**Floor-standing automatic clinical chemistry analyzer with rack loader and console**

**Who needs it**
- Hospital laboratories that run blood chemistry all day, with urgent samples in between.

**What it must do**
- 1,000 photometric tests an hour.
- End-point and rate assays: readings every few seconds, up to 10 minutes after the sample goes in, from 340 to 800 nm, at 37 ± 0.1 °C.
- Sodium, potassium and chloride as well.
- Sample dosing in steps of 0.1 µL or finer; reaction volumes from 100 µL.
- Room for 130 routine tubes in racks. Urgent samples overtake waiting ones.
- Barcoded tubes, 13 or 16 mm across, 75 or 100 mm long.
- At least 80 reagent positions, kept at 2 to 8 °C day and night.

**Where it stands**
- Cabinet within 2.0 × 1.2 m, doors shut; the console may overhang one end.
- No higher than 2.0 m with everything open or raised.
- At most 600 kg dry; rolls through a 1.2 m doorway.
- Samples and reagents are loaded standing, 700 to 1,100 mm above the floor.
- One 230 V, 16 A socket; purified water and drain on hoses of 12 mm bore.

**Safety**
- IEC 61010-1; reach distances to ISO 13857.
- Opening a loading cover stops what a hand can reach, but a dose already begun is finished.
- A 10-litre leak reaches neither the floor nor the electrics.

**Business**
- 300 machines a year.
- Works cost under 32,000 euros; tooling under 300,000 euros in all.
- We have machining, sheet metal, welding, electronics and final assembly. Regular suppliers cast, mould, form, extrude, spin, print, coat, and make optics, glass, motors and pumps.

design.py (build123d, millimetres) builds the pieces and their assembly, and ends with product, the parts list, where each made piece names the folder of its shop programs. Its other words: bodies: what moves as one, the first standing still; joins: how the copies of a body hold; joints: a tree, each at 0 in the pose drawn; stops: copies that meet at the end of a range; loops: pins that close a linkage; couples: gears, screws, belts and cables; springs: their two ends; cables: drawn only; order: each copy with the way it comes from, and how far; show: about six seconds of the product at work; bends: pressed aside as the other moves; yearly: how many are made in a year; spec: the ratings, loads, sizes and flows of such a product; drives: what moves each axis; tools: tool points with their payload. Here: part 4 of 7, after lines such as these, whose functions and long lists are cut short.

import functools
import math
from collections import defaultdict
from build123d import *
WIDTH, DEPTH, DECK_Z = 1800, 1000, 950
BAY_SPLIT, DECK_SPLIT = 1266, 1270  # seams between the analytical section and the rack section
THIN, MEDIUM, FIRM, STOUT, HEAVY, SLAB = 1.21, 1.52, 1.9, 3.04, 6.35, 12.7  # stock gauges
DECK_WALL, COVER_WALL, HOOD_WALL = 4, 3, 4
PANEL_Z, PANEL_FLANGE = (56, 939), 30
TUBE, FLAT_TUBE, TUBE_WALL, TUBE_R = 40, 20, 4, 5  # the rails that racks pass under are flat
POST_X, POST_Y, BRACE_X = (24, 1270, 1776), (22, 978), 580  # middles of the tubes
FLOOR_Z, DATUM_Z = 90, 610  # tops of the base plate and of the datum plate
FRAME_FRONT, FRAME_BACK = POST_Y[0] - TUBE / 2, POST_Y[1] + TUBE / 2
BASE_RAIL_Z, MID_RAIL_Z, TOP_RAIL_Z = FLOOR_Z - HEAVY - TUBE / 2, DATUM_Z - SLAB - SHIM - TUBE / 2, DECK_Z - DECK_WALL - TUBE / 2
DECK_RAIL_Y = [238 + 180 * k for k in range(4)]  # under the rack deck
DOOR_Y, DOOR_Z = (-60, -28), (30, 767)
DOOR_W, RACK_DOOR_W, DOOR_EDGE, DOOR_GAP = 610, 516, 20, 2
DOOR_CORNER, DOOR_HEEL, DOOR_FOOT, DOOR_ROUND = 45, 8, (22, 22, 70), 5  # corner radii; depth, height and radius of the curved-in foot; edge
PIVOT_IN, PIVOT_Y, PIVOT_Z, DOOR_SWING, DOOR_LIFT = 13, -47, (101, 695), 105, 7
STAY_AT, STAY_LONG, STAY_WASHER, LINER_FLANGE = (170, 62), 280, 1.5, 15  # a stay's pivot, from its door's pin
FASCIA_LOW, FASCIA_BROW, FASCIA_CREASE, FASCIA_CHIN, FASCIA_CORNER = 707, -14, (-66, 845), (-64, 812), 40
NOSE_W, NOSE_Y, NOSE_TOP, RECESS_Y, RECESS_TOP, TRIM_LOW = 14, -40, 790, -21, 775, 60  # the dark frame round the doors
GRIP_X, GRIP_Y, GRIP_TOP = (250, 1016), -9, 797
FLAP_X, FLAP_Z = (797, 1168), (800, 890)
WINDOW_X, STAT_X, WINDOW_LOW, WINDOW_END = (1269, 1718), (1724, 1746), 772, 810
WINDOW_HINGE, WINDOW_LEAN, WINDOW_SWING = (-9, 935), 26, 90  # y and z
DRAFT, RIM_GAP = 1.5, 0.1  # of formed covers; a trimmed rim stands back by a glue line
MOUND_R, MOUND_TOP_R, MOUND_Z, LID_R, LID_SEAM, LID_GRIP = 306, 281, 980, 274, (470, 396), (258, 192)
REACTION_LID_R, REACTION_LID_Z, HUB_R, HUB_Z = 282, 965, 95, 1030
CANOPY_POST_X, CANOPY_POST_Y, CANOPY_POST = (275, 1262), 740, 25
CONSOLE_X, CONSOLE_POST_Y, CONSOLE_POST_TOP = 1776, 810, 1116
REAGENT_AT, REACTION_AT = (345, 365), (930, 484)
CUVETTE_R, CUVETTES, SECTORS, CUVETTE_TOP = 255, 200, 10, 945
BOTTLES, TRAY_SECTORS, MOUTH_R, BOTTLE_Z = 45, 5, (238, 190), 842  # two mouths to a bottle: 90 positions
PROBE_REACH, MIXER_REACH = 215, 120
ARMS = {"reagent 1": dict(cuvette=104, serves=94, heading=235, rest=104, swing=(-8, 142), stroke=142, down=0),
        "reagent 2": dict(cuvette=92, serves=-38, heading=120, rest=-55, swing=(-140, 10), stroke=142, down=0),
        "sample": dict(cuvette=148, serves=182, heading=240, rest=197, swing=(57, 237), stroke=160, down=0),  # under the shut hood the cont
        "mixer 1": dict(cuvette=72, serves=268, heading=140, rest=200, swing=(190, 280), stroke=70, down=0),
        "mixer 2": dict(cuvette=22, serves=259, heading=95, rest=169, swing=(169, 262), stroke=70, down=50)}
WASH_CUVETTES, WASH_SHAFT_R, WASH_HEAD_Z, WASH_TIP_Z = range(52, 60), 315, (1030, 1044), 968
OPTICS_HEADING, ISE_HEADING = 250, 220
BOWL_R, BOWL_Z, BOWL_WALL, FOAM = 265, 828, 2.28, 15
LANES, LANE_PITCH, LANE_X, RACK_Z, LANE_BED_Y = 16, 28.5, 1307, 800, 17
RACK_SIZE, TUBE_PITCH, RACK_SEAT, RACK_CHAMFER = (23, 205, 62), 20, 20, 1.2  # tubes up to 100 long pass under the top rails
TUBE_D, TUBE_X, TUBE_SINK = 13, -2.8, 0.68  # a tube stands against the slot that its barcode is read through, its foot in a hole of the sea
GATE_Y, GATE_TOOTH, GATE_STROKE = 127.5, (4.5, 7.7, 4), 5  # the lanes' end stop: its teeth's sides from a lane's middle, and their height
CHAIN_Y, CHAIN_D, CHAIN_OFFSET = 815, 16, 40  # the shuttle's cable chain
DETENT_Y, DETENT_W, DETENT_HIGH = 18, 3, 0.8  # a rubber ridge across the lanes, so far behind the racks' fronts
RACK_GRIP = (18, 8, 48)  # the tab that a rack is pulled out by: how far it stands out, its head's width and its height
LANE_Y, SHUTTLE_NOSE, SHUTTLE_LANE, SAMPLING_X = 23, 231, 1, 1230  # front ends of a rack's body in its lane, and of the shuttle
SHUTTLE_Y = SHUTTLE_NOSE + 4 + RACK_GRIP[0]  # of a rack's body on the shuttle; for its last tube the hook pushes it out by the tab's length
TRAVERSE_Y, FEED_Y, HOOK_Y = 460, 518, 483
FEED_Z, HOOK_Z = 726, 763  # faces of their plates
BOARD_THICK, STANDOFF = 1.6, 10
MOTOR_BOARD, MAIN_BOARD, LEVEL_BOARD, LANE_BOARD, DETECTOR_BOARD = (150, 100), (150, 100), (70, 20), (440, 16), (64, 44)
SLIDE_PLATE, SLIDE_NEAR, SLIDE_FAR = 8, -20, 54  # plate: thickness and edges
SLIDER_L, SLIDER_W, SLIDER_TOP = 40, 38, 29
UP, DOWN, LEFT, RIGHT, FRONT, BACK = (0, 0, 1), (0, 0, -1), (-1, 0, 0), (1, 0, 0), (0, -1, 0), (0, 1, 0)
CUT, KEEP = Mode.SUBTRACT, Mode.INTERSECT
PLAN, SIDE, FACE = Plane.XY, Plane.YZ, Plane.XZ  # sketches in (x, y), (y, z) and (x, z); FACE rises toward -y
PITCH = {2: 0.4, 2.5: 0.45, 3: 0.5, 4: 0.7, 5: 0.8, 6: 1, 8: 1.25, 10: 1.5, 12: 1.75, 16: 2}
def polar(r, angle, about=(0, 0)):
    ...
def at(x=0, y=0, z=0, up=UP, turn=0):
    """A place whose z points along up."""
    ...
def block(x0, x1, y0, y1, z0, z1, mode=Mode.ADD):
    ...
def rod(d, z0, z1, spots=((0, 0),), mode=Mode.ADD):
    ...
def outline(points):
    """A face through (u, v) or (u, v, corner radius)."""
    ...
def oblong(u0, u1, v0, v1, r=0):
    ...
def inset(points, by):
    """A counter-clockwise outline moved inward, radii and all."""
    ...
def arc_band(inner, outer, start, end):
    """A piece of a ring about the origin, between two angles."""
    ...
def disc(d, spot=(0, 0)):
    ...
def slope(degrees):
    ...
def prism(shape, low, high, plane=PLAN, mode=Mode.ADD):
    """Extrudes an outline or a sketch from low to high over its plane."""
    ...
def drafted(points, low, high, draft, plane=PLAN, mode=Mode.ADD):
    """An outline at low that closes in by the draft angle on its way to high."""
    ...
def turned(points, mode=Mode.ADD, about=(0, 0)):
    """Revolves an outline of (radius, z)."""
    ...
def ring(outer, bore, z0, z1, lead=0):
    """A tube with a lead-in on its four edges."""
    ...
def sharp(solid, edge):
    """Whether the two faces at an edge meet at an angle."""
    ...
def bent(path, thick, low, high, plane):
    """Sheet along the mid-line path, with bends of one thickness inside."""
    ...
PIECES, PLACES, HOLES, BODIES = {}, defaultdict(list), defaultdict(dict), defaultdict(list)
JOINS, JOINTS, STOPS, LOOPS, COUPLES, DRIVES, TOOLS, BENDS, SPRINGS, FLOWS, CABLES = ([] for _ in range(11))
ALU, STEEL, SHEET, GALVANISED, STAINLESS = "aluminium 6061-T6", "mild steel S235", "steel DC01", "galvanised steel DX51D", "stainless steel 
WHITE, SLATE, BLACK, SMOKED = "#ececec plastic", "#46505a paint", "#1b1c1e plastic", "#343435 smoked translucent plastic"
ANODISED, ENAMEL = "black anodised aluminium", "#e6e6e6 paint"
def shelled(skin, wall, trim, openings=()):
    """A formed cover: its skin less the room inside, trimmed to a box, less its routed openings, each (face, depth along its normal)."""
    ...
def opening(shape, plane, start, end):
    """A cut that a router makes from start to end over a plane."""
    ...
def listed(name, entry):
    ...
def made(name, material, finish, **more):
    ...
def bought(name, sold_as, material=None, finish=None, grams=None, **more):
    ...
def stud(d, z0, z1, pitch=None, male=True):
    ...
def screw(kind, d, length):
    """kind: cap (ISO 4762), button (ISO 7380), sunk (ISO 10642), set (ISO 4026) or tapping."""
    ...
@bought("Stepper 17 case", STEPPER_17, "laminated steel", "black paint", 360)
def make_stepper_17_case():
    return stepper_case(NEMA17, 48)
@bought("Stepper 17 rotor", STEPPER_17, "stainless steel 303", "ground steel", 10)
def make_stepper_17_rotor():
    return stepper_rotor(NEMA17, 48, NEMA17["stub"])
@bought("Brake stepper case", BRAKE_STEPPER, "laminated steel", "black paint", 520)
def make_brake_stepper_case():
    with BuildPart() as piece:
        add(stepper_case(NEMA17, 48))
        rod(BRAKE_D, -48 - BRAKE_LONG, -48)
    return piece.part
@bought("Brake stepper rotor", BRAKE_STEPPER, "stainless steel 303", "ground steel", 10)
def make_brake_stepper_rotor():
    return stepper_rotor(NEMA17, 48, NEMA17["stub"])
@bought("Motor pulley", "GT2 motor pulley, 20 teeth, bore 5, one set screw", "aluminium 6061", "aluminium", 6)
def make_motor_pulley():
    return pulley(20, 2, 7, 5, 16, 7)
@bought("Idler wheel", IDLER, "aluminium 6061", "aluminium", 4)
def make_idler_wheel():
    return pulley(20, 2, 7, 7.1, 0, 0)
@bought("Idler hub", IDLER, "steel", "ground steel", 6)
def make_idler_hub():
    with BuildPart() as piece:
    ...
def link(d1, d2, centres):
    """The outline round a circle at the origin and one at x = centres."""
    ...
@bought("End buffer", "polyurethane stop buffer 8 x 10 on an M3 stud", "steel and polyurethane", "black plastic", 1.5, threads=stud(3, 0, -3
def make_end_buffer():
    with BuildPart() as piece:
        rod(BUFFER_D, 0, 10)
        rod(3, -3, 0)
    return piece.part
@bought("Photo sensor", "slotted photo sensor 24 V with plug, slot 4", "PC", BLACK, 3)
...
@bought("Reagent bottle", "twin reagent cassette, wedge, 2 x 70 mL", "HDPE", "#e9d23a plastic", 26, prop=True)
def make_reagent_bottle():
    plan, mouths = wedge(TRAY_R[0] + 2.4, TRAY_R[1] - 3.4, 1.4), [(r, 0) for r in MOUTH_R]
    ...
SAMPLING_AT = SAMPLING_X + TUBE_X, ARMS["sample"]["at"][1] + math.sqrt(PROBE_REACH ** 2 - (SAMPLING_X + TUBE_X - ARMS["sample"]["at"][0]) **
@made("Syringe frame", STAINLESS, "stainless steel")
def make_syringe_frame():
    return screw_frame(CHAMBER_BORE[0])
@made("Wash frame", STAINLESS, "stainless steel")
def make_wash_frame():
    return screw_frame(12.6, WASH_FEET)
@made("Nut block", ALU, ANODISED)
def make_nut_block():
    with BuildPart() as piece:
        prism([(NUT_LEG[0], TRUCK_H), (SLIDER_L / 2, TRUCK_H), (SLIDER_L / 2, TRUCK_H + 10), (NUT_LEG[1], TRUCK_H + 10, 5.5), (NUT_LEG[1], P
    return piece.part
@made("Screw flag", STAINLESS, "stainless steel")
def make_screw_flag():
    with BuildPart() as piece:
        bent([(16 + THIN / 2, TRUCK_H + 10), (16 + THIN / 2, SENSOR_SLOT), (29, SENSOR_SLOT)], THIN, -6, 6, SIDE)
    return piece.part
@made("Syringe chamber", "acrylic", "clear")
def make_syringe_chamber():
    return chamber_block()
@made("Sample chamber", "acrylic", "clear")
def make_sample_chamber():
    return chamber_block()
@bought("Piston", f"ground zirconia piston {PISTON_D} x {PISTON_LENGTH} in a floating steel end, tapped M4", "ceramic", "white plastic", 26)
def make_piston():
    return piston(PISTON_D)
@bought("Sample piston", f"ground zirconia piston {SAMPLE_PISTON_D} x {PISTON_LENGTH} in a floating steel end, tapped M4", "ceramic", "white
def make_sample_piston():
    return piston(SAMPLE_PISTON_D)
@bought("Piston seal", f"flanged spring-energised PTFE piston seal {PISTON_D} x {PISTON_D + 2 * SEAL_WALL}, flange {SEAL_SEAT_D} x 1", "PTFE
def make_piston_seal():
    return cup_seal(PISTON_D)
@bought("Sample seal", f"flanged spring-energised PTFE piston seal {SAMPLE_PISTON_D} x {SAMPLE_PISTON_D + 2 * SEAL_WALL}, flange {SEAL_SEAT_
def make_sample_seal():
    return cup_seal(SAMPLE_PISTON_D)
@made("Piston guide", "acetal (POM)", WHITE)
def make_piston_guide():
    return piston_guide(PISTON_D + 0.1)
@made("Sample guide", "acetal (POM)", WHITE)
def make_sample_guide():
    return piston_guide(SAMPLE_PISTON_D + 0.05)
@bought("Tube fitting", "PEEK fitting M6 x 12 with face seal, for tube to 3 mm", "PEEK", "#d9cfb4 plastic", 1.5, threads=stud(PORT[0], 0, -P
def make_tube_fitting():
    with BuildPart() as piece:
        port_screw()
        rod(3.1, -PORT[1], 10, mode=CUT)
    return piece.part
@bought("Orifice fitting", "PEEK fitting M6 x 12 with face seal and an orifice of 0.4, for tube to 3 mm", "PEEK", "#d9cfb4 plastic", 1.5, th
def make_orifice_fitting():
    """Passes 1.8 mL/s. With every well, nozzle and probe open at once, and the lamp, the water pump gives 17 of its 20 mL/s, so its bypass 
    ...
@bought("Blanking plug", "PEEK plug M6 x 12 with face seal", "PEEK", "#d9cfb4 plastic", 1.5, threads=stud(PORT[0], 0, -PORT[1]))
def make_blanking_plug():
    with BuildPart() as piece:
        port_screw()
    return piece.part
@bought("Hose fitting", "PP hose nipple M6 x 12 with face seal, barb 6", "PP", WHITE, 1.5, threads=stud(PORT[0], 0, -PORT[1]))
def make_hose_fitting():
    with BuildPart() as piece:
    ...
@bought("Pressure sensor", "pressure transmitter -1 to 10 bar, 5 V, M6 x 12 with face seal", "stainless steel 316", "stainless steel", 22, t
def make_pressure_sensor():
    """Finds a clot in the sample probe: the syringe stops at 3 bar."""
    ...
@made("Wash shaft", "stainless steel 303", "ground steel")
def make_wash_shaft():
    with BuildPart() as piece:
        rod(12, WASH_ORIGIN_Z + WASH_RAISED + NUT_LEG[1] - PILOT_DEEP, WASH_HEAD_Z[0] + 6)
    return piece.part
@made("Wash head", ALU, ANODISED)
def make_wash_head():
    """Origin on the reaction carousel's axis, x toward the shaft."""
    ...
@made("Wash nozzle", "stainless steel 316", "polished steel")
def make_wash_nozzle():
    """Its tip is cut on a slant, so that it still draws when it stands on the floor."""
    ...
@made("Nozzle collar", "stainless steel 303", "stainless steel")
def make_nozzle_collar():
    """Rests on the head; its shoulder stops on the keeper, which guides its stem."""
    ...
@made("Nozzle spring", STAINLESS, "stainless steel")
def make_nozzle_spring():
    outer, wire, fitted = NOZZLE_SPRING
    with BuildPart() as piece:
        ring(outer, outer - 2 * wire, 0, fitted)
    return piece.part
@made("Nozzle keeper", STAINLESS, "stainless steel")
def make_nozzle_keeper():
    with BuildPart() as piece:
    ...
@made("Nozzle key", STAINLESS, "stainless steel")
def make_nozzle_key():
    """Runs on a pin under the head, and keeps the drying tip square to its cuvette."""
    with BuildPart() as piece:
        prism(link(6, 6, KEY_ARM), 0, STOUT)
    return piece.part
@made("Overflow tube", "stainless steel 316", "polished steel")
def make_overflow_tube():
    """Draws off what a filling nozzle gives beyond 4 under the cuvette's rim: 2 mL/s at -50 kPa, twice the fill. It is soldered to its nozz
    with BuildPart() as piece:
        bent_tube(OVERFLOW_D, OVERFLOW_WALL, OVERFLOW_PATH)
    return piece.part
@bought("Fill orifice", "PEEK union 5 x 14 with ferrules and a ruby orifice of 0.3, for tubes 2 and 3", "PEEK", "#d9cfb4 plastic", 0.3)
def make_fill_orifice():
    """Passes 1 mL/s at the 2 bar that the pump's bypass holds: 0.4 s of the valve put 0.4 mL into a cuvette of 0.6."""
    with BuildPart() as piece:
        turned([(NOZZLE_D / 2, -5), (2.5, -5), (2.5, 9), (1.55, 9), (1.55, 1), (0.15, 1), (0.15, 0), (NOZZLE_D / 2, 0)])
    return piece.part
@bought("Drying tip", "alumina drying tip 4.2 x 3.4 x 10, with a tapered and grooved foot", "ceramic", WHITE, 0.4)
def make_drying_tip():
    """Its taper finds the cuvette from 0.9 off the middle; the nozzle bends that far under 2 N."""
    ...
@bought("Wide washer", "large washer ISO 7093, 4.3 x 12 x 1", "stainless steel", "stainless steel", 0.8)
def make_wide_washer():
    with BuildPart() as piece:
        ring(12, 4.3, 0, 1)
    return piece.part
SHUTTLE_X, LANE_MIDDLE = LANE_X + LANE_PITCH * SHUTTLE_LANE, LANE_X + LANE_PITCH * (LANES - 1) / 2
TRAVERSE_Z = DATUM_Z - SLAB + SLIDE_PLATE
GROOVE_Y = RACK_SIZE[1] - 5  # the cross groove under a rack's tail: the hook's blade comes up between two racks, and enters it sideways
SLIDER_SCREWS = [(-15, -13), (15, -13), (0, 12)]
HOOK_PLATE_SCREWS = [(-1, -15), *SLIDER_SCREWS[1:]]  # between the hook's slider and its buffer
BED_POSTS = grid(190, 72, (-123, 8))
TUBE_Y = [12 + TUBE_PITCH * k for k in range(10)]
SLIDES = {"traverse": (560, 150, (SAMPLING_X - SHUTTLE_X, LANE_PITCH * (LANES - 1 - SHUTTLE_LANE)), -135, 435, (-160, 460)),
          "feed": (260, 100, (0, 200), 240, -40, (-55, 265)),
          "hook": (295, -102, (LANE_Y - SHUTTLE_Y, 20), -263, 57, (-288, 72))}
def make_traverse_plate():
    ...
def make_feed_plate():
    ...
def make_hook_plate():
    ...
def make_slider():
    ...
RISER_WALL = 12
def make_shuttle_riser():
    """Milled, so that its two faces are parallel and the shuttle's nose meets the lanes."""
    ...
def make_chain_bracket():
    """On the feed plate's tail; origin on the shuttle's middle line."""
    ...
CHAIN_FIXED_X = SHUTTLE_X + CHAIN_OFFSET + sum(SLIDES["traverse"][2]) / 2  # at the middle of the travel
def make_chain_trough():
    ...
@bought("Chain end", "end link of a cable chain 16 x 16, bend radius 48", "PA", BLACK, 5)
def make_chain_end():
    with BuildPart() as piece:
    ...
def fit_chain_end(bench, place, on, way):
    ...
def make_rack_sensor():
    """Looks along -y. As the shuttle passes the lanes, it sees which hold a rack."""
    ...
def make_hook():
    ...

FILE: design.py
@made("Shuttle bed", "acetal (POM)", BLACK)
def make_shuttle_bed():
    front, back, floor = SHUTTLE_NOSE - HOOK_Y, 8, RACK_Z - HOOK_Z
    with BuildPart() as piece:
        prism(oblong(front, back, -35, 51, 3), floor - 2, floor + 6)
        block(front, back, -12, 12, floor, floor + 6, CUT)
        prism([(front, -14), (front + 10, -12), (front + 10, 12), (front, 14)], floor, floor + 6, mode=CUT)  # the lead-in
        prism(oblong(front - 10, back - 8, -5.5, 5.5, 5.4), floor - 2, floor, mode=CUT)
    return piece.part


@made("Lane bed", "PVC", BLACK)
def make_lane_bed():
    with BuildPart() as piece:
        block(POST_X[1] + TUBE / 2 + 0.5, POST_X[2] - TUBE / 2 - 0.5, LANE_BED_Y, LANE_Y + GROOVE_Y - 8, RACK_Z - 6, RACK_Z + 6)
        with Locations(*[(LANE_X + LANE_PITCH * k, 0, RACK_Z + 3) for k in range(LANES)]):
            Box(24, 500, 6, mode=CUT)
        prism(Pos(LANE_X - 14, LANE_Y + DETENT_Y) * link(DETENT_W + 0.2, DETENT_W + 0.2, LANE_PITCH * (LANES - 1) + 28), RACK_Z + DETENT_HIGH - DETENT_W, RACK_Z + 6, mode=CUT)
    return piece.part


LANE_GUARD_Y, TUBE_SLOT = DECK_RAIL_Y[0] - TUBE / 2, (-10.8, 8.2, 122)  # its back; the sides of a window's upper part from the lane's middle, and its height
LANE_BAY_X, LANE_GUARD_TOP = (POST_X[1] + TUBE / 2, POST_X[2] - TUBE / 2), DECK_Z - DECK_WALL - 2


@made("Lane guard", STAINLESS, "stainless steel")
def make_lane_guard():
    """Closes the loading bay at the back. A rack passes a window 25 x 65 and its tubes a slot of 19; by ISO 13857 these want 200 and 120 to the sample needle, which is 220 away."""
    (near, far, high), half, shoulder = TUBE_SLOT, RACK_SIZE[0] / 2 + 1, RACK_Z + RACK_SIZE[2] + 2
    window = [(-half, RACK_Z - 1), (half, RACK_Z - 1), (half, shoulder), (far, shoulder), (far, RACK_Z + high), (near, RACK_Z + high), (near, shoulder), (-half, shoulder)]
    with BuildPart() as piece:
        prism(oblong(LANE_BAY_X[0] + 0.5, LANE_BAY_X[1] - 0.5, RACK_Z - 10, LANE_GUARD_TOP, 2), -LANE_GUARD_Y, FIRM - LANE_GUARD_Y, FACE)
        for k in range(LANES):
            prism(Pos(LANE_X + LANE_PITCH * k, 0) * outline(window), -LANE_GUARD_Y, FIRM - LANE_GUARD_Y, FACE, CUT)
    return piece.part


@made("Lane cheek", STAINLESS, "stainless steel")
def make_lane_cheek():
    """Closes the loading bay at one side, from the post to the guard."""
    with BuildPart() as piece:
        prism(oblong(FRAME_FRONT + TUBE + 3, LANE_GUARD_Y - FIRM - 3, RACK_Z + 7, LANE_GUARD_TOP, 2), 0, FIRM, SIDE)
    return piece.part


GATE_LOW, GATE_TAB_Z = RACK_Z - 18, LANE_RAIL_Z - TUBE / 2  # the solenoid hangs by a tab under the rear lane rail


@made("Lane gate", STAINLESS, "stainless steel")
def make_lane_gate():
    """The lanes' end stop: a tooth stands up in each lane, and meets the rib in a rack's foot. It sinks only while the hook moves a rack."""
    left, right, high = GATE_TOOTH
    with BuildPart() as piece:
        block(LANE_X, LANE_X + LANE_PITCH * (LANES - 1) + left + right, -STOUT / 2, STOUT / 2, GATE_LOW, RACK_Z - 6)
        with Locations(*[(LANE_X + LANE_PITCH * k + (left + right) / 2, 0, RACK_Z - 3 + high / 2) for k in range(LANES)]):
            Box(right - left, STOUT, high + 6)
    return piece.part


GATE_SOLENOID = f"pull solenoid 24 V 8 W with return spring of 5 N, stroke {GATE_STROKE}, 15 N"


@bought("Gate solenoid case", GATE_SOLENOID, "steel and copper", "zinc steel", 150)
def make_gate_solenoid_case():
    back = POST_Y[0] + LANE_ARM - TUBE / 2 - GATE_Y
    with BuildPart() as piece:
        block(-13, 13, -back, back, -GATE_STROKE - 40, -GATE_STROKE)
        block(-13, 13, back, back + 18, GATE_TAB_Z - GATE_LOW - 3, GATE_TAB_Z - GATE_LOW)
        rod(8.08, -GATE_STROKE - 37, -GATE_STROKE, mode=CUT)
    return piece.part


@bought("Gate solenoid plunger", GATE_SOLENOID, "steel", "nickel", 20)
def make_gate_solenoid_plunger():
    with BuildPart() as piece:
        rod(8, -36, 0)
        block(-9, 9, STOUT / 2, 7, 0, 10)
    return piece.part


@bought("Lane detent", "self-adhesive half-round rubber strip 3 x 3, 450 long", "rubber", "black rubber", 4)
def make_lane_detent():
    """At the gate a rack's notch drops onto this, which keeps its groove in line with the hook while the gate is down."""
    r = DETENT_W / 2
    with BuildPart() as piece:
        prism([(-r, DETENT_HIGH - DETENT_W), (r, DETENT_HIGH - DETENT_W), (r, DETENT_HIGH, r - 0.05), (-r, DETENT_HIGH, r - 0.05)], -11, LANE_PITCH * (LANES - 1) + 11, SIDE)
    return piece.part


FINGER_NOSE = TUBE_X + TUBE_D / 2 + 0.02, RACK_SEAT + 35
FINGER_FACE = [(9, RACK_SEAT), FINGER_NOSE]


def along_rack(section):
    """A section in x and z, 5 wide and drafted, at each of the ten pockets."""
    with BuildPart() as one:
        prism(section, -3, 3, FACE)
        drafted(oblong(0, 14, -2.5, 2.5), RACK_SEAT - 3, RACK_SIZE[2], 0.6, mode=KEEP)
    return [Pos(0, y) * one.part for y in TUBE_Y]


def finger_rooms():
    """What the core forms, through the seat, under each finger."""
    return along_rack([(FINGER_NOSE[0] - 0.5, RACK_SEAT - 3), (FINGER_FACE[0][0], RACK_SEAT - 3), *FINGER_FACE])


def rack_rooms():
    """The ten pockets, from the top, each with the barcode slot on its left and the finger's slot on its right."""
    with BuildPart() as rooms:
        for y in TUBE_Y:
            drafted(oblong(-9.1, 9.1, y - 9.1, y + 9.1, 3), RACK_SIZE[2], RACK_SEAT, 0.7)
            drafted(oblong(-14, 0, y - 3.4, y + 3.4), RACK_SIZE[2], RACK_SEAT, 0.6)
            drafted(oblong(0, 14, y - 4.6, y + 4.6), RACK_SIZE[2], RACK_SEAT, 0.6)
    return rooms.part


def rack():
    """Origin under the front end; hollow below the tubes' seat. The groove is flared at both ends, and the gate's tooth passes through the tail.
    A finger holds a tube of 13 upright at the slot, and bends back 3 (0.6 % of strain) for one of 16."""
    (wide, long, high), (out, head, tall) = RACK_SIZE, RACK_GRIP
    flare = [(-wide / 2 - 1, 3.2), (-5, 1.4), (5, 1.4), (wide / 2 + 1, 3.2)]
    rib, (nose, top) = GATE_Y - STOUT / 2 - 0.3 - LANE_Y, FINGER_NOSE
    pockets, windows, fingers = rack_rooms(), finger_rooms(), along_rack([*FINGER_FACE, (nose + 0.7, top + 2), (nose + 1.2, top + 2), (10.6, RACK_SEAT)])
    with BuildPart() as piece:
        drafted(oblong(-wide / 2, wide / 2, 0, long, 3), RACK_CHAMFER, high, 0.6)
        drafted(oblong(-wide / 2, wide / 2, 0, long, 3), RACK_CHAMFER, 0, 45)
        for plan in (oblong(-1.4, 1.4, 1.5 - out, 1.5), oblong(-head / 2, head / 2, -out, 2.8 - out, 1.2)):
            drafted(plan, RACK_CHAMFER, tall, 0.6)
        add([pockets, *windows], mode=CUT)
        add(fingers)
        rod(6, RACK_SEAT - 3, RACK_SEAT, [(TUBE_X, y) for y in TUBE_Y], CUT)
        for front, back in ((2.2, rib - 1.6), (rib, GROOVE_Y - 4.6)):
            drafted(oblong(2.2 - wide / 2, wide / 2 - 2.2, front, back, 1), 0, RACK_SEAT - 2.2, 0.6, mode=CUT)
        drafted([(x, GROOVE_Y - y) for x, y in flare] + [(x, GROOVE_Y + y) for x, y in flare[::-1]], 0, RACK_SEAT - 2.2, 0.6, mode=CUT)
        drafted(oblong(GATE_TOOTH[0] - 0.7, GATE_TOOTH[1] + 0.7, GROOVE_Y - 7, long + 1), 0, GATE_TOOTH[2] + 1, 1, mode=CUT)
        prism([(DETENT_Y - 1.6, 0), (DETENT_Y + 1.6, 0), (DETENT_Y, 1.6)], -wide, wide, SIDE, CUT)
    return piece.part


@made("Rack", "ABS", "#8d9094 plastic")
def make_rack():
    return rack()

@listed("Urgent rack", dict(PIECES["Rack"], finish="#e2622b plastic"))
def make_urgent_rack():
    return rack()


def blood_tube(long):
    r = TUBE_D / 2
    with BuildPart() as piece:
        turned([(0, 0), (r, 0, r - 0.1), (r, long), (r - 0.8, long), (r - 0.8, 0.8, r - 0.9), (0, 0.8)])
    return piece.part


@bought("Sample tube", "blood collection tube 13 x 75", "PET", "clear", 3, prop=True)
def make_sample_tube():
    return blood_tube(75)


@bought("Long sample tube", "blood collection tube 13 x 100", "PET", "clear", 4, prop=True)
def make_long_sample_tube():
    return blood_tube(100)


def load_rack(main, make, x, y, body, make_tube, **joins):
    copy = main.put(make, at(x, y, RACK_Z), body, **joins)
    if make_tube:
        main.many(make_tube, [at(x + TUBE_X, y + along, RACK_Z + RACK_SEAT - TUBE_SINK) for along in TUBE_Y], body, UP, 45, rests=copy)
    return copy


def lane_gate(main):
    place = at(LANE_MIDDLE, GATE_Y, GATE_LOW)
    bench, here = main.aside("lane gate unit"), main.shifted(place)
    here.joint("lane gate", "slide", "frame", (0, 0, 0), UP, (-GATE_STROKE, 0))
    case, plunger = bench.unit([(make_gate_solenoid_case, "frame"), (make_gate_solenoid_plunger, "lane gate")], place)
    gate = bench.put(make_lane_gate, at(0, GATE_Y), "lane gate", FRONT)
    bench.screws(screw("cap", 3, 8), [place * at(x, -STOUT / 2, 5, FRONT) for x in (-5.5, 5.5)], gate, plunger)
    main.fit(bench, [(0, 0, -80), (0, -300, 0)])
    main.screws(screw("cap", 3, 8), [at(LANE_MIDDLE + x, POST_Y[0] + LANE_ARM - 8, GATE_TAB_Z - 3, DOWN) for x in (-8, 8)], case, FRAME["lanes"][1], travel=60, out=(0, -300, 0))
    STOPS.append({"joint": "lane gate", "at": -GATE_STROKE, "between": [gate, case]})
    DRIVES.append({"joint": "lane gate", "by": [case, plunger], "rated": 10, "peak": 15, "speed": 200})  # what the coil has over its spring
    return gate


def rack_loader(main):
    stages = {}
    for name, make, place, body, speed in (("traverse", make_traverse_plate, at(SHUTTLE_X, TRAVERSE_Y, TRAVERSE_Z), "frame", 400),
                                           ("feed", make_feed_plate, at(SHUTTLE_X, FEED_Y, FEED_Z, turn=90), "traverse", 150),
                                           ("hook", make_hook_plate, at(SHUTTLE_X, HOOK_Y, HOOK_Z, turn=90), "feed", 250)):
        bench, here = main.aside(name + " slide", place), main.shifted(place)
        plate = bench.put(make, body=body)
        stages[name] = here, plate, belt_slide(bench, name, plate, make_slider, *SLIDES[name][:5], speed)
        if name == "traverse":
            for x, waist in zip(POST_X[1:], FRAME["waist"][1:]):  # peeled until the shuttle's floor is level with the first lane's and the last one's
                here.put(make_shim, at(x - SHUTTLE_X, 15, -SLIDE_PLATE), glue=waist)
            main.fit(bench, [(0, 0, 70), (700, 0, 0)])
            for x, waist in zip(POST_X[1:], FRAME["waist"][1:]):
                here.screws(screw("sunk", 4, 16), [at(x - SHUTTLE_X, y) for y in (-13, 43)], plate, waist, travel=80, out=(0, -200, 0))
            riser = here.put(make_shuttle_riser, body=name)
            here.screws(screw("cap", 4, 20), [at(*spot, SLIDER_TOP + RISER_WALL) for spot in SLIDER_SCREWS], riser, stages[name][2])
            trough = main.put(make_chain_trough)
            main.screws(screw("button", 3, 8), [at(x, CHAIN_Y, DATUM_Z + MEDIUM) for x in (SAMPLING_X + 8, POST_X[1] + 8)], trough, DATUM)
            fit_chain_end(main, at(CHAIN_FIXED_X, CHAIN_Y, DATUM_Z + MEDIUM), trough, UP)
        elif name == "feed":
            tail = bench.shifted(place.inverse() * at(SHUTTLE_X))
            bracket = tail.put(make_chain_bracket, body=body)
            tail.screws(screw("cap", 4, 10), [at(x, FEED_Y + SLIDES[name][5][1] - 10, FEED_Z + STOUT) for x in (0, 13)], bracket, plate)
            fit_chain_end(tail, at(CHAIN_OFFSET, CHAIN_Y, FEED_Z, DOWN), bracket, DOWN)
            main.fit(bench, [(0, 0, 40), (700, 0, 0)])
            here.screws(screw("sunk", 4, 16), [at(x, y) for x in (35, 60) for y in (-13, 14)], plate, riser, travel=60, out=(0, -700, 0))
        else:
            main.fit(bench, [(0, 0, 40), (700, 0, 0)])
            stages["feed"][0].screws(screw("sunk", 4, 16), [at(*spot, SLIDER_TOP + SLIDE_PLATE) for spot in HOOK_PLATE_SCREWS], plate, stages["feed"][2])
    pillars = fit_standoffs(here, 4, 35, [at(*spot) for spot in BED_POSTS], plate, (0, -150, 0))
    hook = here.put(make_hook, body="hook")
    here.screws(screw("button", 4, 8), [at(*spot, SLIDER_TOP + FIRM) for spot in SLIDER_SCREWS[:2]], hook, stages["hook"][2])
    bed = here.put(make_shuttle_bed, body="feed")
    here.screws(screw("button", 4, 16), [at(*spot, RACK_Z + 6 - HOOK_Z) for spot in BED_POSTS], bed, pillars)
    eye = at(SHUTTLE_X + LANE_PITCH, SHUTTLE_NOSE + 2, RACK_Z + 6)
    main.screws(screw("cap", 3, 10), [eye * at(0, 17, 3)], main.put(make_rack_sensor, eye, "feed"), bed)
    main.joint("rack", "slide", "feed", (SHUTTLE_X, SHUTTLE_Y, RACK_Z), BACK, SLIDES["hook"][2], lifts_off=True, after={"lane gate": -GATE_STROKE})
    next(joint for joint in JOINTS if joint["name"] == "hook")["after"] = {"lane gate": -GATE_STROKE}
    bench = main.aside("carried rack")
    carried = load_rack(bench, make_rack, SHUTTLE_X, SHUTTLE_Y, "rack", make_long_sample_tube)
    main.fit(bench, [(0, 0, 6.2), (0, -500, 0)])
    spots = [at(LANE_MIDDLE + LANE_PITCH * k, LANE_GUARD_Y - FIRM, FLAT_RAIL_Z, FRONT) for k in (-7, 0, 7)]
    main.screws(screw("button", 4, 6), spots, main.put(make_lane_guard, travel=180), FRAME["deck rails"][0])
    LOOPS.append({"between": ["rack", "hook"], "type": "slot", "at": (SHUTTLE_X, SHUTTLE_Y + GROOVE_Y, RACK_Z + 3), "axis": UP, "along": RIGHT})
    TOOLS.append({"on": hook, "at": (SHUTTLE_X, SHUTTLE_Y + GROOVE_Y, RACK_Z + 4), "payload_kg": 0.25})
    gate, bench = lane_gate(main), main.aside("lane bed unit")
    lanes = bench.put(make_lane_bed)
    for k in range(LANES):
        bench.hole(lanes, at(LANE_X + LANE_PITCH * k + sum(GATE_TOOTH[:2]) / 2, GATE_Y, RACK_Z), 4.7, 6)
    STOPS.append({"joint": "lane gate", "at": 0, "between": [gate, lanes]})
    BENDS.append([bench.put(make_lane_detent, at(LANE_X, LANE_Y + DETENT_Y, RACK_Z), glue=lanes), carried])  # a rack rides up over it rather than pressing it down
    main.fit(bench, [(0, 0, 12), (0, -260, 0)])
    for y, rail_copy in zip((POST_Y[0] + 8, POST_Y[0] + LANE_ARM), FRAME["lanes"]):
        main.screws(screw("sunk", 4, 12), [at(LANE_X + LANE_PITCH * k, y, RACK_Z) for k in (1, 8, 14)], lanes, rail_copy)
    for x, way, rail_copy in zip(LANE_BAY_X, (RIGHT, LEFT), FRAME["top cross"][1:]):
        cheek = main.put(make_lane_cheek, at(x + FIRM * min(way[0], 0)), travel=160)
        main.screws(screw("button", 4, 6), [at(x + FIRM * way[0], y, FLAT_RAIL_Z, way) for y in (70, 180)], cheek, rail_copy)
    for k in range(2, 14):
        bench = main.aside(f"rack {k}")
        load_rack(bench, make_urgent_rack if k < 5 else make_rack, LANE_X + LANE_PITCH * k, LANE_Y, "frame", k < 5 and make_sample_tube, rests=lanes)
        main.fit(bench, [(0, 0, 1), (0, -260, 0)])


# ---------------------------------------------------------------- panels, trims and doors

PANEL_FRONT, PANEL_BACK = FRAME_FRONT - MEDIUM, FRAME_BACK + MEDIUM
PANEL_SCREW_X, PANEL_SCREW_Z = POST_X[0], (150, 400, 640)
FROM_RIGHT = Pos(WIDTH, PANEL_FRONT + PANEL_BACK) * Rot(0, 0, 180)  # turns a place on the left side into one on the right


@made("Side panel", SHEET, ENAMEL)
def make_side_panel():
    front, back = PANEL_FRONT + MEDIUM / 2, PANEL_BACK - MEDIUM / 2
    with BuildPart() as piece:
        bent([(PANEL_FLANGE, front), (MEDIUM / 2, front), (MEDIUM / 2, back), (PANEL_FLANGE, back)], MEDIUM, *PANEL_Z, PLAN)
    return piece.part


def trim(side):
    """A nose with a leg for its screws, behind the door; the foot is rounded off."""
    section = [(0, 0), (0, NOSE_Y, 9), (NOSE_W, NOSE_Y, 4), (NOSE_W, -3, 1), (PANEL_FLANGE, -3), (PANEL_FLANGE, 0)]
    room = [(3, -3, 1), (3, NOSE_Y + 3, 6), (NOSE_W - 3, NOSE_Y + 3, 1), (NOSE_W - 3, -3, 1)]
    with BuildPart() as piece:
        prism([(side * x, *rest) for x, *rest in section], TRIM_LOW, FASCIA_LOW - 1)
        prism([(side * x, *rest) for x, *rest in room], TRIM_LOW, FASCIA_LOW - 1, mode=CUT)
        extrude(TRIM_FOOT, amount=PANEL_FLANGE, both=True, mode=CUT)
    return piece.part


TRIM_FOOT = SIDE * outline([(NOSE_Y - 16, TRIM_LOW - 16, 7), (-6, TRIM_LOW - 16, 7), (-6, TRIM_LOW - 0.5), (NOSE_Y - 0.5, TRIM_LOW - 0.5, 24), (NOSE_Y - 0.5, TRIM_LOW + 34), (NOSE_Y - 16, TRIM_LOW + 34, 7)])


@made("Left trim", "aluminium 6063-T6", SLATE)
def make_left_trim():
    return trim(1)


@made("Right trim", "aluminium 6063-T6", SLATE)
def make_right_trim():
    return trim(-1)


@made("Trim foot", "ABS", WHITE)
def make_trim_foot():
    """Closes a corner trim from below."""
    with BuildPart() as piece:
        prism([(0, TRIM_LOW), (NOSE_Y + 4, TRIM_LOW), (NOSE_Y + 4, TRIM_LOW - 16, 10), (0, TRIM_LOW - 12, 2)], -NOSE_W / 2, NOSE_W / 2, SIDE)
    return piece.part


def side_panels(main):
    for place, way, k, make_trim in ((Location(), LEFT, 0, make_left_trim), (FROM_RIGHT, RIGHT, 2, make_right_trim)):
        panel, edge, side = main.put(make_side_panel, place, way=way), k // 2 * WIDTH, -way[0]
        nose = main.put(make_trim, at(edge, PANEL_FRONT), way=way)
        main.put(make_trim_foot, at(edge + side * NOSE_W / 2, PANEL_FRONT), way=way, glue=nose)
        main.screws(screw("button", 4, 10), [at(edge + side * PANEL_SCREW_X, PANEL_FRONT - 3, z, FRONT) for z in PANEL_SCREW_Z], [nose, panel], FRAME["front posts"][k])
        fit_panel(main, panel, [at(edge + side * PANEL_SCREW_X, PANEL_BACK, z, BACK) for z in PANEL_SCREW_Z], FRAME["rear posts"][k])
    edge = DOORS["right door"][0] + DOOR_EDGE - NOSE_W - 2
    nose = main.put(make_left_trim, at(edge, FRAME_FRONT), way=FRONT)
    main.screws(screw("button", 4, 8), [at(edge + PANEL_SCREW_X, FRAME_FRONT - 3, z, FRONT) for z in PANEL_SCREW_Z], nose, FRAME["front posts"][1])


def door_skin(name, by, past):
    """Origin under the hinged edge."""
    _, way, wide = DOORS[name]
    hinged, free = (DOOR_CORNER, DOOR_HEEL), (DOOR_CORNER if name == "rack door" else DOOR_HEEL, DOOR_HEEL)
    (left_top, left_low), (right_top, right_low) = (hinged, free)[::way]
    left, right, (low, top), (deep, high, radius) = *sorted((0, way * wide)), DOOR_Z, DOOR_FOOT
    face = [(left, low, left_low), (right, low, right_low), (right, top, right_top), (left, top, left_top)]
    side = [(DOOR_Y[0], top + 20), (DOOR_Y[0], low + high, radius), (DOOR_Y[0] + 2 * deep, low - high), (DOOR_Y[1] + 50, low - high), (DOOR_Y[1] + 50, top + 20)]
    with BuildPart() as body:
        drafted(inset(face, by - past * slope(DRAFT)), -DOOR_Y[1] - past, -DOOR_Y[0] + 2, DRAFT, FACE)
        prism(inset(side, by), left - 20, right + 20, SIDE, KEEP)
        fillet(body.edges().filter_by(lambda edge: edge.bounding_box().max.Y < DOOR_Y[1] and sharp(body.part, edge)), DOOR_ROUND - by)
    return body.part


def door(name):
    return shelled(functools.partial(door_skin, name), COVER_WALL, (-WIDTH, WIDTH, DOOR_Y[0] - 1, DOOR_Y[1], 0, DECK_Z))


@made("Left door", "ABS V0", WHITE)
def make_left_door():
    return door("left door")


@made("Right door", "ABS V0", WHITE)
def make_right_door():
    return door("right door")


@made("Rack door", "ABS V0", WHITE)
def make_rack_door():
    return door("rack door")


def stay_pin(angle):
    """How far from the hinge the stay's pin stands in its slot, with the door open so far."""
    along, across = tuple(Vector(STAY_AT).rotate(Axis.Z, angle))[:2]
    return along + math.sqrt(STAY_LONG ** 2 - across ** 2)


def stay_heading(angle):
    x, y = polar(stay_pin(angle), -angle)
    return math.degrees(math.atan2(y - STAY_AT[1], x - STAY_AT[0]))


def liner(wide):
    """Stiffens a door; its flanges lie on the hinge arms, and the stay's pin runs in a slot of the lower one. Origin under its middle."""
    face, (low, high), pivot = CATCH_FACE - THIN / 2, (z + THIN / 2 for z in PIVOT_Z), wide / 2 - PIVOT_IN
    stop = pivot - stay_pin(DOOR_SWING) - 0.15
    start = min(-stop, pivot - stay_pin(0) - 3)  # the main doors' slot has a stop at each end, and serves either hand
    with BuildPart() as piece:
        bent([(PIVOT_Y + LINER_FLANGE, low), (face, low), (face, high), (PIVOT_Y + LINER_FLANGE, high)], THIN, 6 - wide / 2, wide / 2 - 6, SIDE)
        rod(6.3, PIVOT_Z[0], high + THIN, [(way * pivot, PIVOT_Y) for way in (-1, 1)], CUT)
        prism(Pos(start, PIVOT_Y) * link(6.3, 6.3, stop - start), PIVOT_Z[0], low + THIN, mode=CUT)
    return piece.part


@made("Door liner", GALVANISED, "zinc steel")
def make_door_liner():
    return liner(DOOR_W)


@made("Rack door liner", GALVANISED, "zinc steel")
def make_rack_door_liner():
    return liner(RACK_DOOR_W)


@bought("Hinge pin", "half-length grooved pin 6 x 12, ISO 8745", "steel", "zinc steel", 2.7)
def make_hinge_pin():
    with BuildPart() as piece:
        rod(6, 0, 12)
        rod(6.08, 0, 6)  # the ridges beside its grooves as one ring
    return piece.part


@bought("Magnet", f"MAGNET 20x{MAGNET_THICK}", finish="nickel")
def make_magnet():
    with BuildPart() as piece:
        rod(20, 0, MAGNET_THICK)
    return piece.part


@made("Door stay", STEEL, "zinc steel")
def make_door_stay():
    """Stops the open door on a lever of 71: a push of 30 N at the door's edge gives 250 N in the stay."""
    with BuildPart() as piece:
        prism(link(16, 16, STAY_LONG), 0, HEAVY)
    return piece.part


@bought("Stay screw", "low-head shoulder screw 6 x 8, M5 x 6", "stainless steel", "stainless steel", 4, threads=stud(5, 0, -6))
def make_stay_screw():
    with BuildPart() as piece:
        turned([(0, -6), (2.5, -6), (2.5, 0), (3, 0), (3, 8), (5, 8), (5, 11), (0, 11)])
        prism([polar(3 / math.sqrt(3), 60 * k) for k in range(6)], 8.5, 11, mode=CUT)
    return piece.part


@bought("Stay washer", f"nylon washer 6.4 x 12 x {STAY_WASHER}", "PA6", WHITE, 0.1)
def make_stay_washer():
    with BuildPart() as piece:
        ring(12, 6.4, 0, STAY_WASHER)
    return piece.part


def door_stay(main, name, pivot, way):
    """Gives the pin that the door is hung over."""
    foot, body = main.shifted(at(pivot + way * STAY_AT[0], PIVOT_Y + STAY_AT[1], FLOOR_Z)), name + " stay"
    bench = foot.aside(body + " unit", at(z=STAY_WASHER, turn=90 + way * (stay_heading(0) - 90)))
    stay = bench.put(make_door_stay, body=body)
    bench.hole(stay, at(z=HEAVY), 6.2, HEAVY)
    bench.hole(stay, at(STAY_LONG, 0, HEAVY), 6, HEAVY, ream=True)
    pin = bench.put(make_hinge_pin, at(STAY_LONG), body, DOWN, 14, press=stay)
    foot.hole(FRAME["plate"], at(), 5, HEAVY, PITCH[5])
    foot.hole(FRAME["base rails"][0], at(z=-HEAVY), 5, TUBE_WALL, PITCH[5])
    foot.put(make_stay_washer, travel=10)
    main.fit(bench, UP, 20)
    foot.put(make_stay_screw, travel=18)
    foot.joint(body, "hinge", "frame", (0, 0, STAY_WASHER), (0, 0, -way), (-1, round(stay_heading(0) - stay_heading(DOOR_SWING)) + 1))
    LOOPS.append({"between": [name, body], "type": "slot", "at": bench.point(STAY_LONG, 0, 10), "axis": UP, "along": RIGHT})
    return pin


def hang_doors(main):
    for (name, (edge, way, wide)), make in zip(DOORS.items(), (make_left_door, make_right_door, make_rack_door)):
        pivot = edge + way * PIVOT_IN
        for arm_copy, z in zip(FRAME[name], PIVOT_Z):
            main.hole(arm_copy, at(pivot, PIVOT_Y, z), 6, HEAVY, ream=True)
            main.put(make_hinge_pin, at(pivot, PIVOT_Y, z - HEAVY), way=DOWN, travel=14, press=arm_copy)
        magnet = main.put(make_magnet, at(edge + way * (wide - 70), CATCH_FACE + MAGNET_THICK, MID_RAIL_Z, FRONT), way=FRONT, glue=FRAME[name + " catch"])
        pin, bench = door_stay(main, name, pivot, way), main.aside(name + " leaf")
        shell = bench.put(make, at(edge), name)
        sheet = bench.put(make_door_liner if wide == DOOR_W else make_rack_door_liner, at(edge + way * wide / 2), name, BACK, glue=shell)
        main.fit(bench, [(0, 0, DOOR_LIFT), (0, -200, 0)])
        main.joint(name, "hinge", "frame", (pivot, PIVOT_Y, PIVOT_Z[0]), (0, 0, -way), (0, DOOR_SWING), lifts_off=True)
        STOPS.extend([{"joint": name, "at": 0, "between": [sheet, magnet]}, {"joint": name, "at": DOOR_SWING, "between": [sheet, pin]}])


# ---------------------------------------------------------------- fascia, rack bezel and their flaps

FRONT_PROFILE = [(FASCIA_BROW, DECK_Z - 0.4, 10), (*FASCIA_CREASE, 5), (*FASCIA_CHIN, 5), (NOSE_Y, NOSE_TOP, 4), (NOSE_Y, FASCIA_LOW - 40), (50, FASCIA_LOW - 40), (50, DECK_Z + 1.2)]
FRONT_SCREW_Z = LANE_RAIL_Z - 12
WINDOW_SIDE = STAT_X[1] + 2


def hollow(points, floor, by):
    """What a recess with its floor at that y takes out of the front."""
    with BuildPart() as body:
        drafted(inset(points, -by - (80 + floor + by) * slope(3)), 80, -floor - by, 3, FACE)
        fillet(body.edges().group_by(Axis.Y)[-1], 2 + by)
    return body.part


def front_skin(ends, radii, hollows, by, past):
    (left, right), lean = ends, slope(DRAFT)
    plan = [(left - past * lean, past), (left + 67 * lean, -67, radii[0]), (right - 67 * lean, -67, radii[1]), (right + past * lean, past)]
    rooms = [hollow(points, floor, by) for points, floor in hollows]
    with BuildPart() as body:
        prism(inset(FRONT_PROFILE, by), left - 10, right + 10, SIDE)
        prism(inset(plan, by), FASCIA_LOW - past, DECK_Z + 10, mode=KEEP)
        for room in rooms:
            add(room, mode=CUT)
    return body.part


def eased(skin, left, right, radius):
    """Rounds the sharp edges of a front cover between left and right."""
    seen = lambda box: box.min.Y < 0 and box.max.Z > FASCIA_LOW and box.max.X > left and box.min.X < right
    with BuildPart() as body:
        add(skin)
        fillet(body.edges().filter_by(lambda edge: seen(edge.bounding_box()) and sharp(body.part, edge)), radius)
    return body.part


def door_recess(left, right, floor):
    return oblong(left - 5, right + 5, FASCIA_LOW - 120, RECESS_TOP, DOOR_CORNER + 5), floor


RACK_RECESS = door_recess(WIDTH - DOOR_EDGE - RACK_DOOR_W, WIDTH - DOOR_EDGE, RECESS_Y - 0.4)  # its floor allows for the scatter of the formed wall


def fascia_skin(by, past):
    grip = oblong(*GRIP_X, FASCIA_LOW - 90, GRIP_TOP, 22), GRIP_Y
    return eased(front_skin((0, BAY_SPLIT), (FASCIA_CORNER, 4), [door_recess(DOOR_EDGE, DOORS["right door"][0], RECESS_Y), RACK_RECESS, grip], by, past), -5, BAY_SPLIT - 10, 4.5 - by)


def bezel_skin(by, past):
    window = oblong(BAY_SPLIT - 100, WINDOW_SIDE, WINDOW_LOW + 3, DECK_Z + 100, 6), 45
    return eased(front_skin((BAY_SPLIT - 40, WIDTH), (4, FASCIA_CORNER), [RACK_RECESS, window], by, past), BAY_SPLIT, WIDTH, 6 - by)


FASCIA_OPENINGS = [opening([(FLAP_X[0], FLAP_Z[0], 3.5), (FLAP_X[1], FLAP_Z[0], 3.5), (FLAP_X[1], FLAP_Z[1], 15), (FLAP_X[0], FLAP_Z[1], 15)], FACE, -FASCIA_CREASE[0], 36)]


@made("Fascia", "PC-ABS V0", SLATE)
def make_fascia():
    return shelled(fascia_skin, COVER_WALL, (-10, BAY_SPLIT + 10, -80, PANEL_FRONT, FASCIA_LOW, DECK_Z + 10), FASCIA_OPENINGS)


@made("Rack bezel", "PC-ABS V0", SLATE)
def make_rack_bezel():
    return shelled(bezel_skin, COVER_WALL - 0.1, (BAY_SPLIT + 0.5, WIDTH + 10, -80, PANEL_FRONT, FASCIA_LOW, DECK_Z + 10))


def on_profile(points, z):
    """Where a side profile passes that height."""
    (y0, z0, *_), (y1, z1, *_) = next(pair for pair in zip(points, points[1:]) if pair[1][1] <= z <= pair[0][1])
    return y0 + (y1 - y0) * (z - z0) / (z1 - z0), z


@made("Service flap", SHEET, SLATE)
def make_service_flap():
    middle = inset(FRONT_PROFILE, THIN / 2)
    with BuildPart() as piece:
        bent([on_profile(middle, FLAP_Z[1] - 1), middle[1][:2], middle[2][:2], on_profile(middle, FLAP_Z[0] + 1.2)], THIN, FLAP_X[0] + 1, FLAP_X[1] - 1, SIDE)
        ends = piece.edges().filter_by(lambda edge: abs(edge.length - THIN) < 0.001).sort_by(Axis.Z)
        fillet(ends[-2:], 15)
        fillet(piece.edges().filter_by(lambda edge: abs(edge.length - THIN) < 0.001).sort_by(Axis.Z)[:2], 4)
    return piece.part


@bought("Flap catch", "self-adhesive flat magnet 40 x 20 with a step, 15 N", "ferrite magnet", BLACK, 9)
def make_flap_catch():
    with BuildPart() as piece:
        block(-20, 20, -10, 10, -5, 0)
        block(3, 20, -10, 10, 0, COVER_WALL - THIN)
    return piece.part


def knuckle(r, long, swing, moving):
    """A hinge's barrel along x. The fixed part has both ends, the pin and a lug; the lug runs in a slot of the moving middle, whose ends are the stops."""
    middle = 0.25 * long
    if moving:
        prism(disc(2 * r), 0.05 - middle, middle - 0.05, SIDE)
        prism(disc(0.8 * r + 0.08), -middle, middle, SIDE, CUT)
        prism(arc_band(0.3 * r, 0.75 * r + 0.05, 0, 40 + swing), -middle, middle, SIDE, CUT)
    else:
        for way in (-1, 1):
            prism(disc(2 * r), way * middle, way * long / 2, SIDE)
        prism(disc(0.8 * r), -middle, middle, SIDE)
        prism(arc_band(0.3 * r, 0.75 * r, 0, 40), -middle, middle, SIDE)


def fit_hinge(bench, fixed, moving, name, on, places, swing, way):
    """Hinges with their origins on one line; they open about -x."""
    pairs = [bench.unit([(fixed, on), (moving, name)], place, way) for place in places]
    bench.joint(name, "hinge", on, tuple(places[0].position), LEFT, (0, swing), holds_by=pairs[0])
    STOPS.extend({"joint": name, "at": end, "between": pairs[0][::-1]} for end in (0, swing))
    return pairs


FLAP_HINGE, FLAP_HINGE_R = "friction hinge 20 wide, 0.35 N m, stops at 0 and 90 degrees", 4.5
FLAP_LEAN = Rot(-WINDOW_LEAN, 0, 0)


@bought("Flap hinge frame leaf", FLAP_HINGE, "zinc", BLACK, 14)
def make_flap_hinge_frame_leaf():
    wall = FRAME_FRONT - WINDOW_HINGE[0]
    with BuildPart() as piece:
        block(-28, 10, wall - 3, wall, -4, 6)
        for way in (-1, 1):
            block(way * 5, way * 10, 0, wall, -2, 2)
        knuckle(FLAP_HINGE_R, 20, WINDOW_SWING, False)
    return piece.part


@bought("Flap hinge flap leaf", FLAP_HINGE, "zinc", BLACK, 7)
def make_flap_hinge_flap_leaf():
    with BuildPart() as piece:
        with Locations(FLAP_LEAN * Pos(0, 1 - FLAP_HINGE_R, -10)):
            Box(20, 2, 10)
        with Locations(FLAP_LEAN * Pos(0, 1 - FLAP_HINGE_R, -3)):
            Box(9.9, 2, 6)
        knuckle(FLAP_HINGE_R, 20, WINDOW_SWING, True)
    return piece.part


def window_flap(left, right):
    """Smoked sheet with the fascia's crease; y and z from the hinge."""
    top = polar(FLAP_HINGE_R + HOOD_WALL / 2, 180 - WINDOW_LEAN)
    crease = FASCIA_CREASE[1] - WINDOW_HINGE[1]
    y = top[0] - (top[1] - crease) * slope(WINDOW_LEAN)
    with BuildPart() as piece:
        bent([top, (y, crease), (y + 2, WINDOW_END - WINDOW_HINGE[1])], HOOD_WALL, left, right, SIDE)
    return piece.part


@made("Rack flap", "acrylic", SMOKED)
def make_rack_flap():
    return window_flap(*WINDOW_X)


@made("Urgent flap", "acrylic", SMOKED)
def make_urgent_flap():
    return window_flap(*STAT_X)


FLAP_SWITCH = (POST_X[1] + 9, 890)  # x and z
URGENT_SWITCH_X, URGENT_MAGNET_X, URGENT_LEAD_X = 1763, STAT_X[1] - 4, POST_X[2] - 11.5  # inside the bezel's cheek, and on the flap


@bought("Flap switch", "reed switch 24 V 0.5 A in a threaded barrel M8 x 36", "brass", "nickel", 9, threads=stud(8, 0, -8))
def make_flap_switch():
    with BuildPart() as piece:
        rod(8, -8, 28)
        prism([polar(7.5, 60 * k) for k in range(6)], 0, 3)
    return piece.part


@bought("Switch magnet", "MAGNET 10x3", finish="nickel")
def make_switch_magnet():
    with BuildPart() as piece:
        rod(10, 0, 3)
    return piece.part


LANE_BAR_X, LANE_LIGHT_Z = (POST_X[1] + TUBE / 2 + 1, WINDOW_SIDE), 784
LANE_TOP = LANE_RAIL_Z + TUBE / 2


@made("Lane bar", SHEET, "#15171a paint")
def make_lane_bar():
    """A slot in front of each lane's light."""
    top = LANE_TOP + THIN / 2
    with BuildPart() as piece:
        bent([(-31, top - 17), (-14, top), (LANE_BED_Y - 1, top)], THIN, *LANE_BAR_X, SIDE)
        with Locations(*[Pos(LANE_X + LANE_PITCH * k, -24, top - 10) * Rot(45, 0, 0) for k in range(LANES)]):
            Box(3, 9, 4, mode=CUT)
    return piece.part


@made("Lane board", "FR4", "#1f6b3a plastic")
def make_lane_board():
    return bare_board(LANE_BOARD)


LANE_BOARD_HOLES = [(LANE_PITCH * k, 0) for k in (-7, -5, 1, 7)]

def front_covers(main):
    bench = main.aside("fascia unit")
    fascia = bench.put(make_fascia)
    y, z = on_profile(inset(FRONT_PROFILE, COVER_WALL), 866)
    lean = math.degrees(math.atan2(FRONT_PROFILE[0][0] - FASCIA_CREASE[0], FRONT_PROFILE[0][1] - FASCIA_CREASE[1]))
    catches = bench.many(make_flap_catch, [Pos(x, y, z) * Rot(90 - lean, 0, 0) * Rot(0, 0, turn) for x, turn in zip(FLAP_X, (0, 180))], way=BACK, glue=fascia)
    bench.put(make_service_flap, way=FRONT, magnet=catches)
    stands = lambda xs, floor, on: [(x, floor, pillar) for x, pillar in zip(xs, fit_standoffs(main, 4, FRAME_FRONT - floor - COVER_WALL, [at(x, FRAME_FRONT, FRONT_SCREW_Z, FRONT) for x in xs], on))]
    left, right = stands((120, 1140), RECESS_Y, FRAME["fascia"]) + stands((440, 820), GRIP_Y, FRAME["fascia"]), stands((1340, 1700), RACK_RECESS[1], FRAME["lanes"][0])
    main.fit(bench, FRONT, 100)
    for place in (at(URGENT_LEAD_X, FRAME_FRONT, FLAP_SWITCH[1], FRONT), at(URGENT_LEAD_X, FRAME_FRONT + TUBE, FLAP_SWITCH[1], BACK)):
        main.hole(FRAME["front posts"][2], place, 6, TUBE_WALL)
        main.shifted(place).put(grommet(6, 3.5, TUBE_WALL), travel=10, press=FRAME["front posts"][2])
    bench = main.aside("bezel unit")
    bezel, place = bench.put(make_rack_bezel), Pos(URGENT_SWITCH_X, *on_profile(inset(FRONT_PROFILE, COVER_WALL - 0.1), FLAP_SWITCH[1])) * Rot(90 - lean, 0, 0)
    bench.put(make_lid_switch, place, way=BACK, glue=bezel)
    PORTS["urgent switch"] = bench.shifted(place)
    main.fit(bench, FRONT, 60)
    for cover, pillars in ((fascia, left), (bezel, right)):
        main.screws(screw("button", 4, 8), [at(x, floor, FRONT_SCREW_Z, FRONT) for x, floor, _ in pillars], cover, [pillar for *_, pillar in pillars])

    lights = main.shifted(at(LANE_MIDDLE, FRAME_FRONT, LANE_LIGHT_Z - 1, FRONT))
    lights.hole(FRAME["lanes"][0], at(*LANE_PLUG), 8, TUBE)
    for place, way in ((at(*LANE_PLUG), UP), (at(*LANE_PLUG, -TUBE, DOWN), DOWN)):
        lights.put(grommet(8, 4, TUBE_WALL), place, way=way, travel=10, press=FRAME["lanes"][0])
    pillars = fit_standoffs(lights, 3, STANDOFF, [at(*spot) for spot in LANE_BOARD_HOLES], FRAME["lanes"][0])
    board = lights.put(make_lane_board, at(z=STANDOFF))
    lights.screws(screw("button", 3, 6), [at(*spot, STANDOFF + BOARD_THICK) for spot in LANE_BOARD_HOLES], board, pillars)
    main.screws(screw("button", 3, 6), [at(LANE_MIDDLE + LANE_PITCH * k, 11, LANE_TOP + THIN) for k in (-5, 5)], main.put(make_lane_bar, way=[(0, 0, 1), (0, -80, 0)]), FRAME["lanes"][0])
    switch, (x, z) = main.shifted(at(FLAP_SWITCH[0], FRAME_FRONT, FLAP_SWITCH[1], FRONT)), FLAP_SWITCH
    switch.hole(FRAME["front posts"][1], at(), 8, TUBE_WALL, PITCH[8])
    switch.hole(FRAME["front posts"][1], at(z=-TUBE, up=DOWN), 8, TUBE_WALL)
    switch.put(make_flap_switch, travel=12)
    switch.put(grommet(8, 4, TUBE_WALL), at(z=-TUBE, up=DOWN), way=DOWN, travel=10, press=FRAME["front posts"][1])
    leaves = {}
    for name, xs in (("rack flap", (WINDOW_X[0] + 60, WINDOW_X[1] - 60)), ("urgent flap", (sum(STAT_X) / 2,))):
        pairs = fit_hinge(main, make_flap_hinge_frame_leaf, make_flap_hinge_flap_leaf, name, "frame", [at(along, *WINDOW_HINGE) for along in xs], WINDOW_SWING, FRONT)
        for along, (leaf, _) in zip(xs, pairs):
            main.screws(screw("button", 3, 8), [at(along - dx, FRAME_FRONT - 3, FLAT_RAIL_Z, FRONT) for dx in (15, 23)], leaf, FRAME["rack top"])
        leaves[name] = [leaf for _, leaf in pairs]
    bench = main.aside("rack flap unit", at(0, *WINDOW_HINGE))
    flap = bench.put(make_rack_flap, body="rack flap", glue=leaves["rack flap"])
    inside = FLAP_LEAN * at(x, -FLAP_HINGE_R, round((z - WINDOW_HINGE[1]) / math.cos(math.radians(WINDOW_LEAN))), BACK)
    bench.put(make_switch_magnet, inside, "rack flap", BACK, glue=flap)
    main.fit(bench, FRONT, 60)
    bench = main.aside("urgent flap unit", at(0, *WINDOW_HINGE))
    flap = bench.put(make_urgent_flap, body="urgent flap", glue=leaves["urgent flap"])
    bench.put(make_bar_magnet, Pos(URGENT_MAGNET_X - x, 0, 0) * inside * Rot(180, 0, 0), "urgent flap", BACK, glue=flap)
    main.fit(bench, FRONT, 60)


# ---------------------------------------------------------------- decks and lids

DECK_LOW, DECK_LIP = PANEL_Z[1] + 1, 2
BOWL_MOUTH, RING_MOUTH = BOWL_R - BOWL_WALL, CUVETTE_R + 11
ISE_AT = polar(PROBE_REACH, ISE_HEADING, ARMS["sample"]["at"])
CONSOLE_POST_D, CONSOLE_DUCT, CANOPY_DUCT = (30, 44), (CONSOLE_X - 42, CONSOLE_POST_Y), (CANOPY_POST_X[0] + 35, CANOPY_POST_Y)
HOOD_SWITCH_X = 1180
SWITCH_DUCT = (HOOD_SWITCH_X, 64)
WASH_DUCT = plan_of(at(*REACTION_AT, turn=WASH_HEADING), WASH_SHAFT_R + 10, -62)
LID_KEY_D, LID_KEY_AT = 8, (REACTION_AT[0], REACTION_AT[1] + REACTION_LID_R - 1)
LID_SWITCH_HEADING, LID_MAGNET_R, GUARD_STOP_Y = 185, 253, 518
BAFFLE, BAFFLE_LOW = 10, BOTTLE_Z + 96


def deck_body(x0, x1, y0, y1, by, past):
    drafted(inset(oblong(x0, x1, y0, y1, 6), by - past * slope(DRAFT)), DECK_LOW - past, DECK_Z - by, DRAFT)


def deck_skin(by, past):
    """Skirts at the left and at the back; the mound covers the cold bowl."""
    mound = [(MOUND_R + 20, DECK_Z - 8), (MOUND_R + 20, DECK_Z), (MOUND_R, DECK_Z, 6), (MOUND_TOP_R, MOUND_Z, 6), (-20, MOUND_Z), (-20, DECK_Z - 8)]
    with BuildPart() as body:
        deck_body(-DECK_LIP, DECK_SPLIT + past + 10, -past - 10, FRAME_BACK + DECK_WALL + DECK_LIP, by, past)
        fillet(body.edges().group_by(Axis.Z)[-1], 5 - by)
        turned([(0, DECK_Z - 7), (MOUND_R + 10, DECK_Z - 7), (MOUND_R + 10, DECK_Z - by), *inset(mound, by)[2:4], (0, MOUND_Z - by)], about=REAGENT_AT)
    return body.part


def rack_deck_skin(by, past):
    with BuildPart() as body:
        deck_body(DECK_SPLIT - past - 10, WIDTH + DECK_LIP, -past - 10, FRAME_BACK + DECK_WALL + DECK_LIP, by, past)
        fillet(body.edges().group_by(Axis.Z)[-1], 5 - by)
    return body.part


def in_deck(shape, top=DECK_Z):
    return opening(shape, PLAN, top, DECK_Z - DECK_WALL - 0.5)


POST_NOTCH = in_deck(oblong(CANOPY_POST_X[1] - 15, CANOPY_POST_X[1] + 15, CANOPY_POST_Y - 15, CANOPY_POST_Y + 15, 5))
DECK_OPENINGS = [opening(disc(2 * BOWL_MOUTH, REAGENT_AT), PLAN, MOUND_Z, MOUND_Z - DECK_WALL - 0.5), in_deck(disc(2 * RING_MOUTH, REACTION_AT)), POST_NOTCH,
                 in_deck(disc(CANOPY_POST + 2, (CANOPY_POST_X[0], CANOPY_POST_Y))), *(in_deck(disc(16, arm["well"]), DECK_Z + 10) for arm in ARMS.values()),
                 *(in_deck(disc(18, spot)) for spot in (*(arm["at"] for arm in ARMS.values()), WASH_AT)), *(in_deck(disc(14, spot)) for spot in (ISE_AT, SAMPLING_AT, CANOPY_DUCT, SWITCH_DUCT, WASH_DUCT))]
RACK_DECK_OPENINGS = [POST_NOTCH, in_deck(disc(20, CONSOLE_DUCT)), in_deck(disc(CONSOLE_POST_D[0] + 6, (CONSOLE_X, CONSOLE_POST_Y)))]


@made("Deck", "ABS V0", WHITE)
def make_deck():
    return shelled(deck_skin, DECK_WALL, (-10, DECK_SPLIT - 0.2, PANEL_FRONT, DEPTH + 10, DECK_LOW, MOUND_Z + 1), DECK_OPENINGS)


@made("Rack deck", "ABS V0", WHITE)
def make_rack_deck():
    return shelled(rack_deck_skin, DECK_WALL, (DECK_SPLIT + 0.2, WIDTH + 10, PANEL_FRONT, DEPTH + 10, DECK_LOW, DECK_Z + 1), RACK_DECK_OPENINGS)
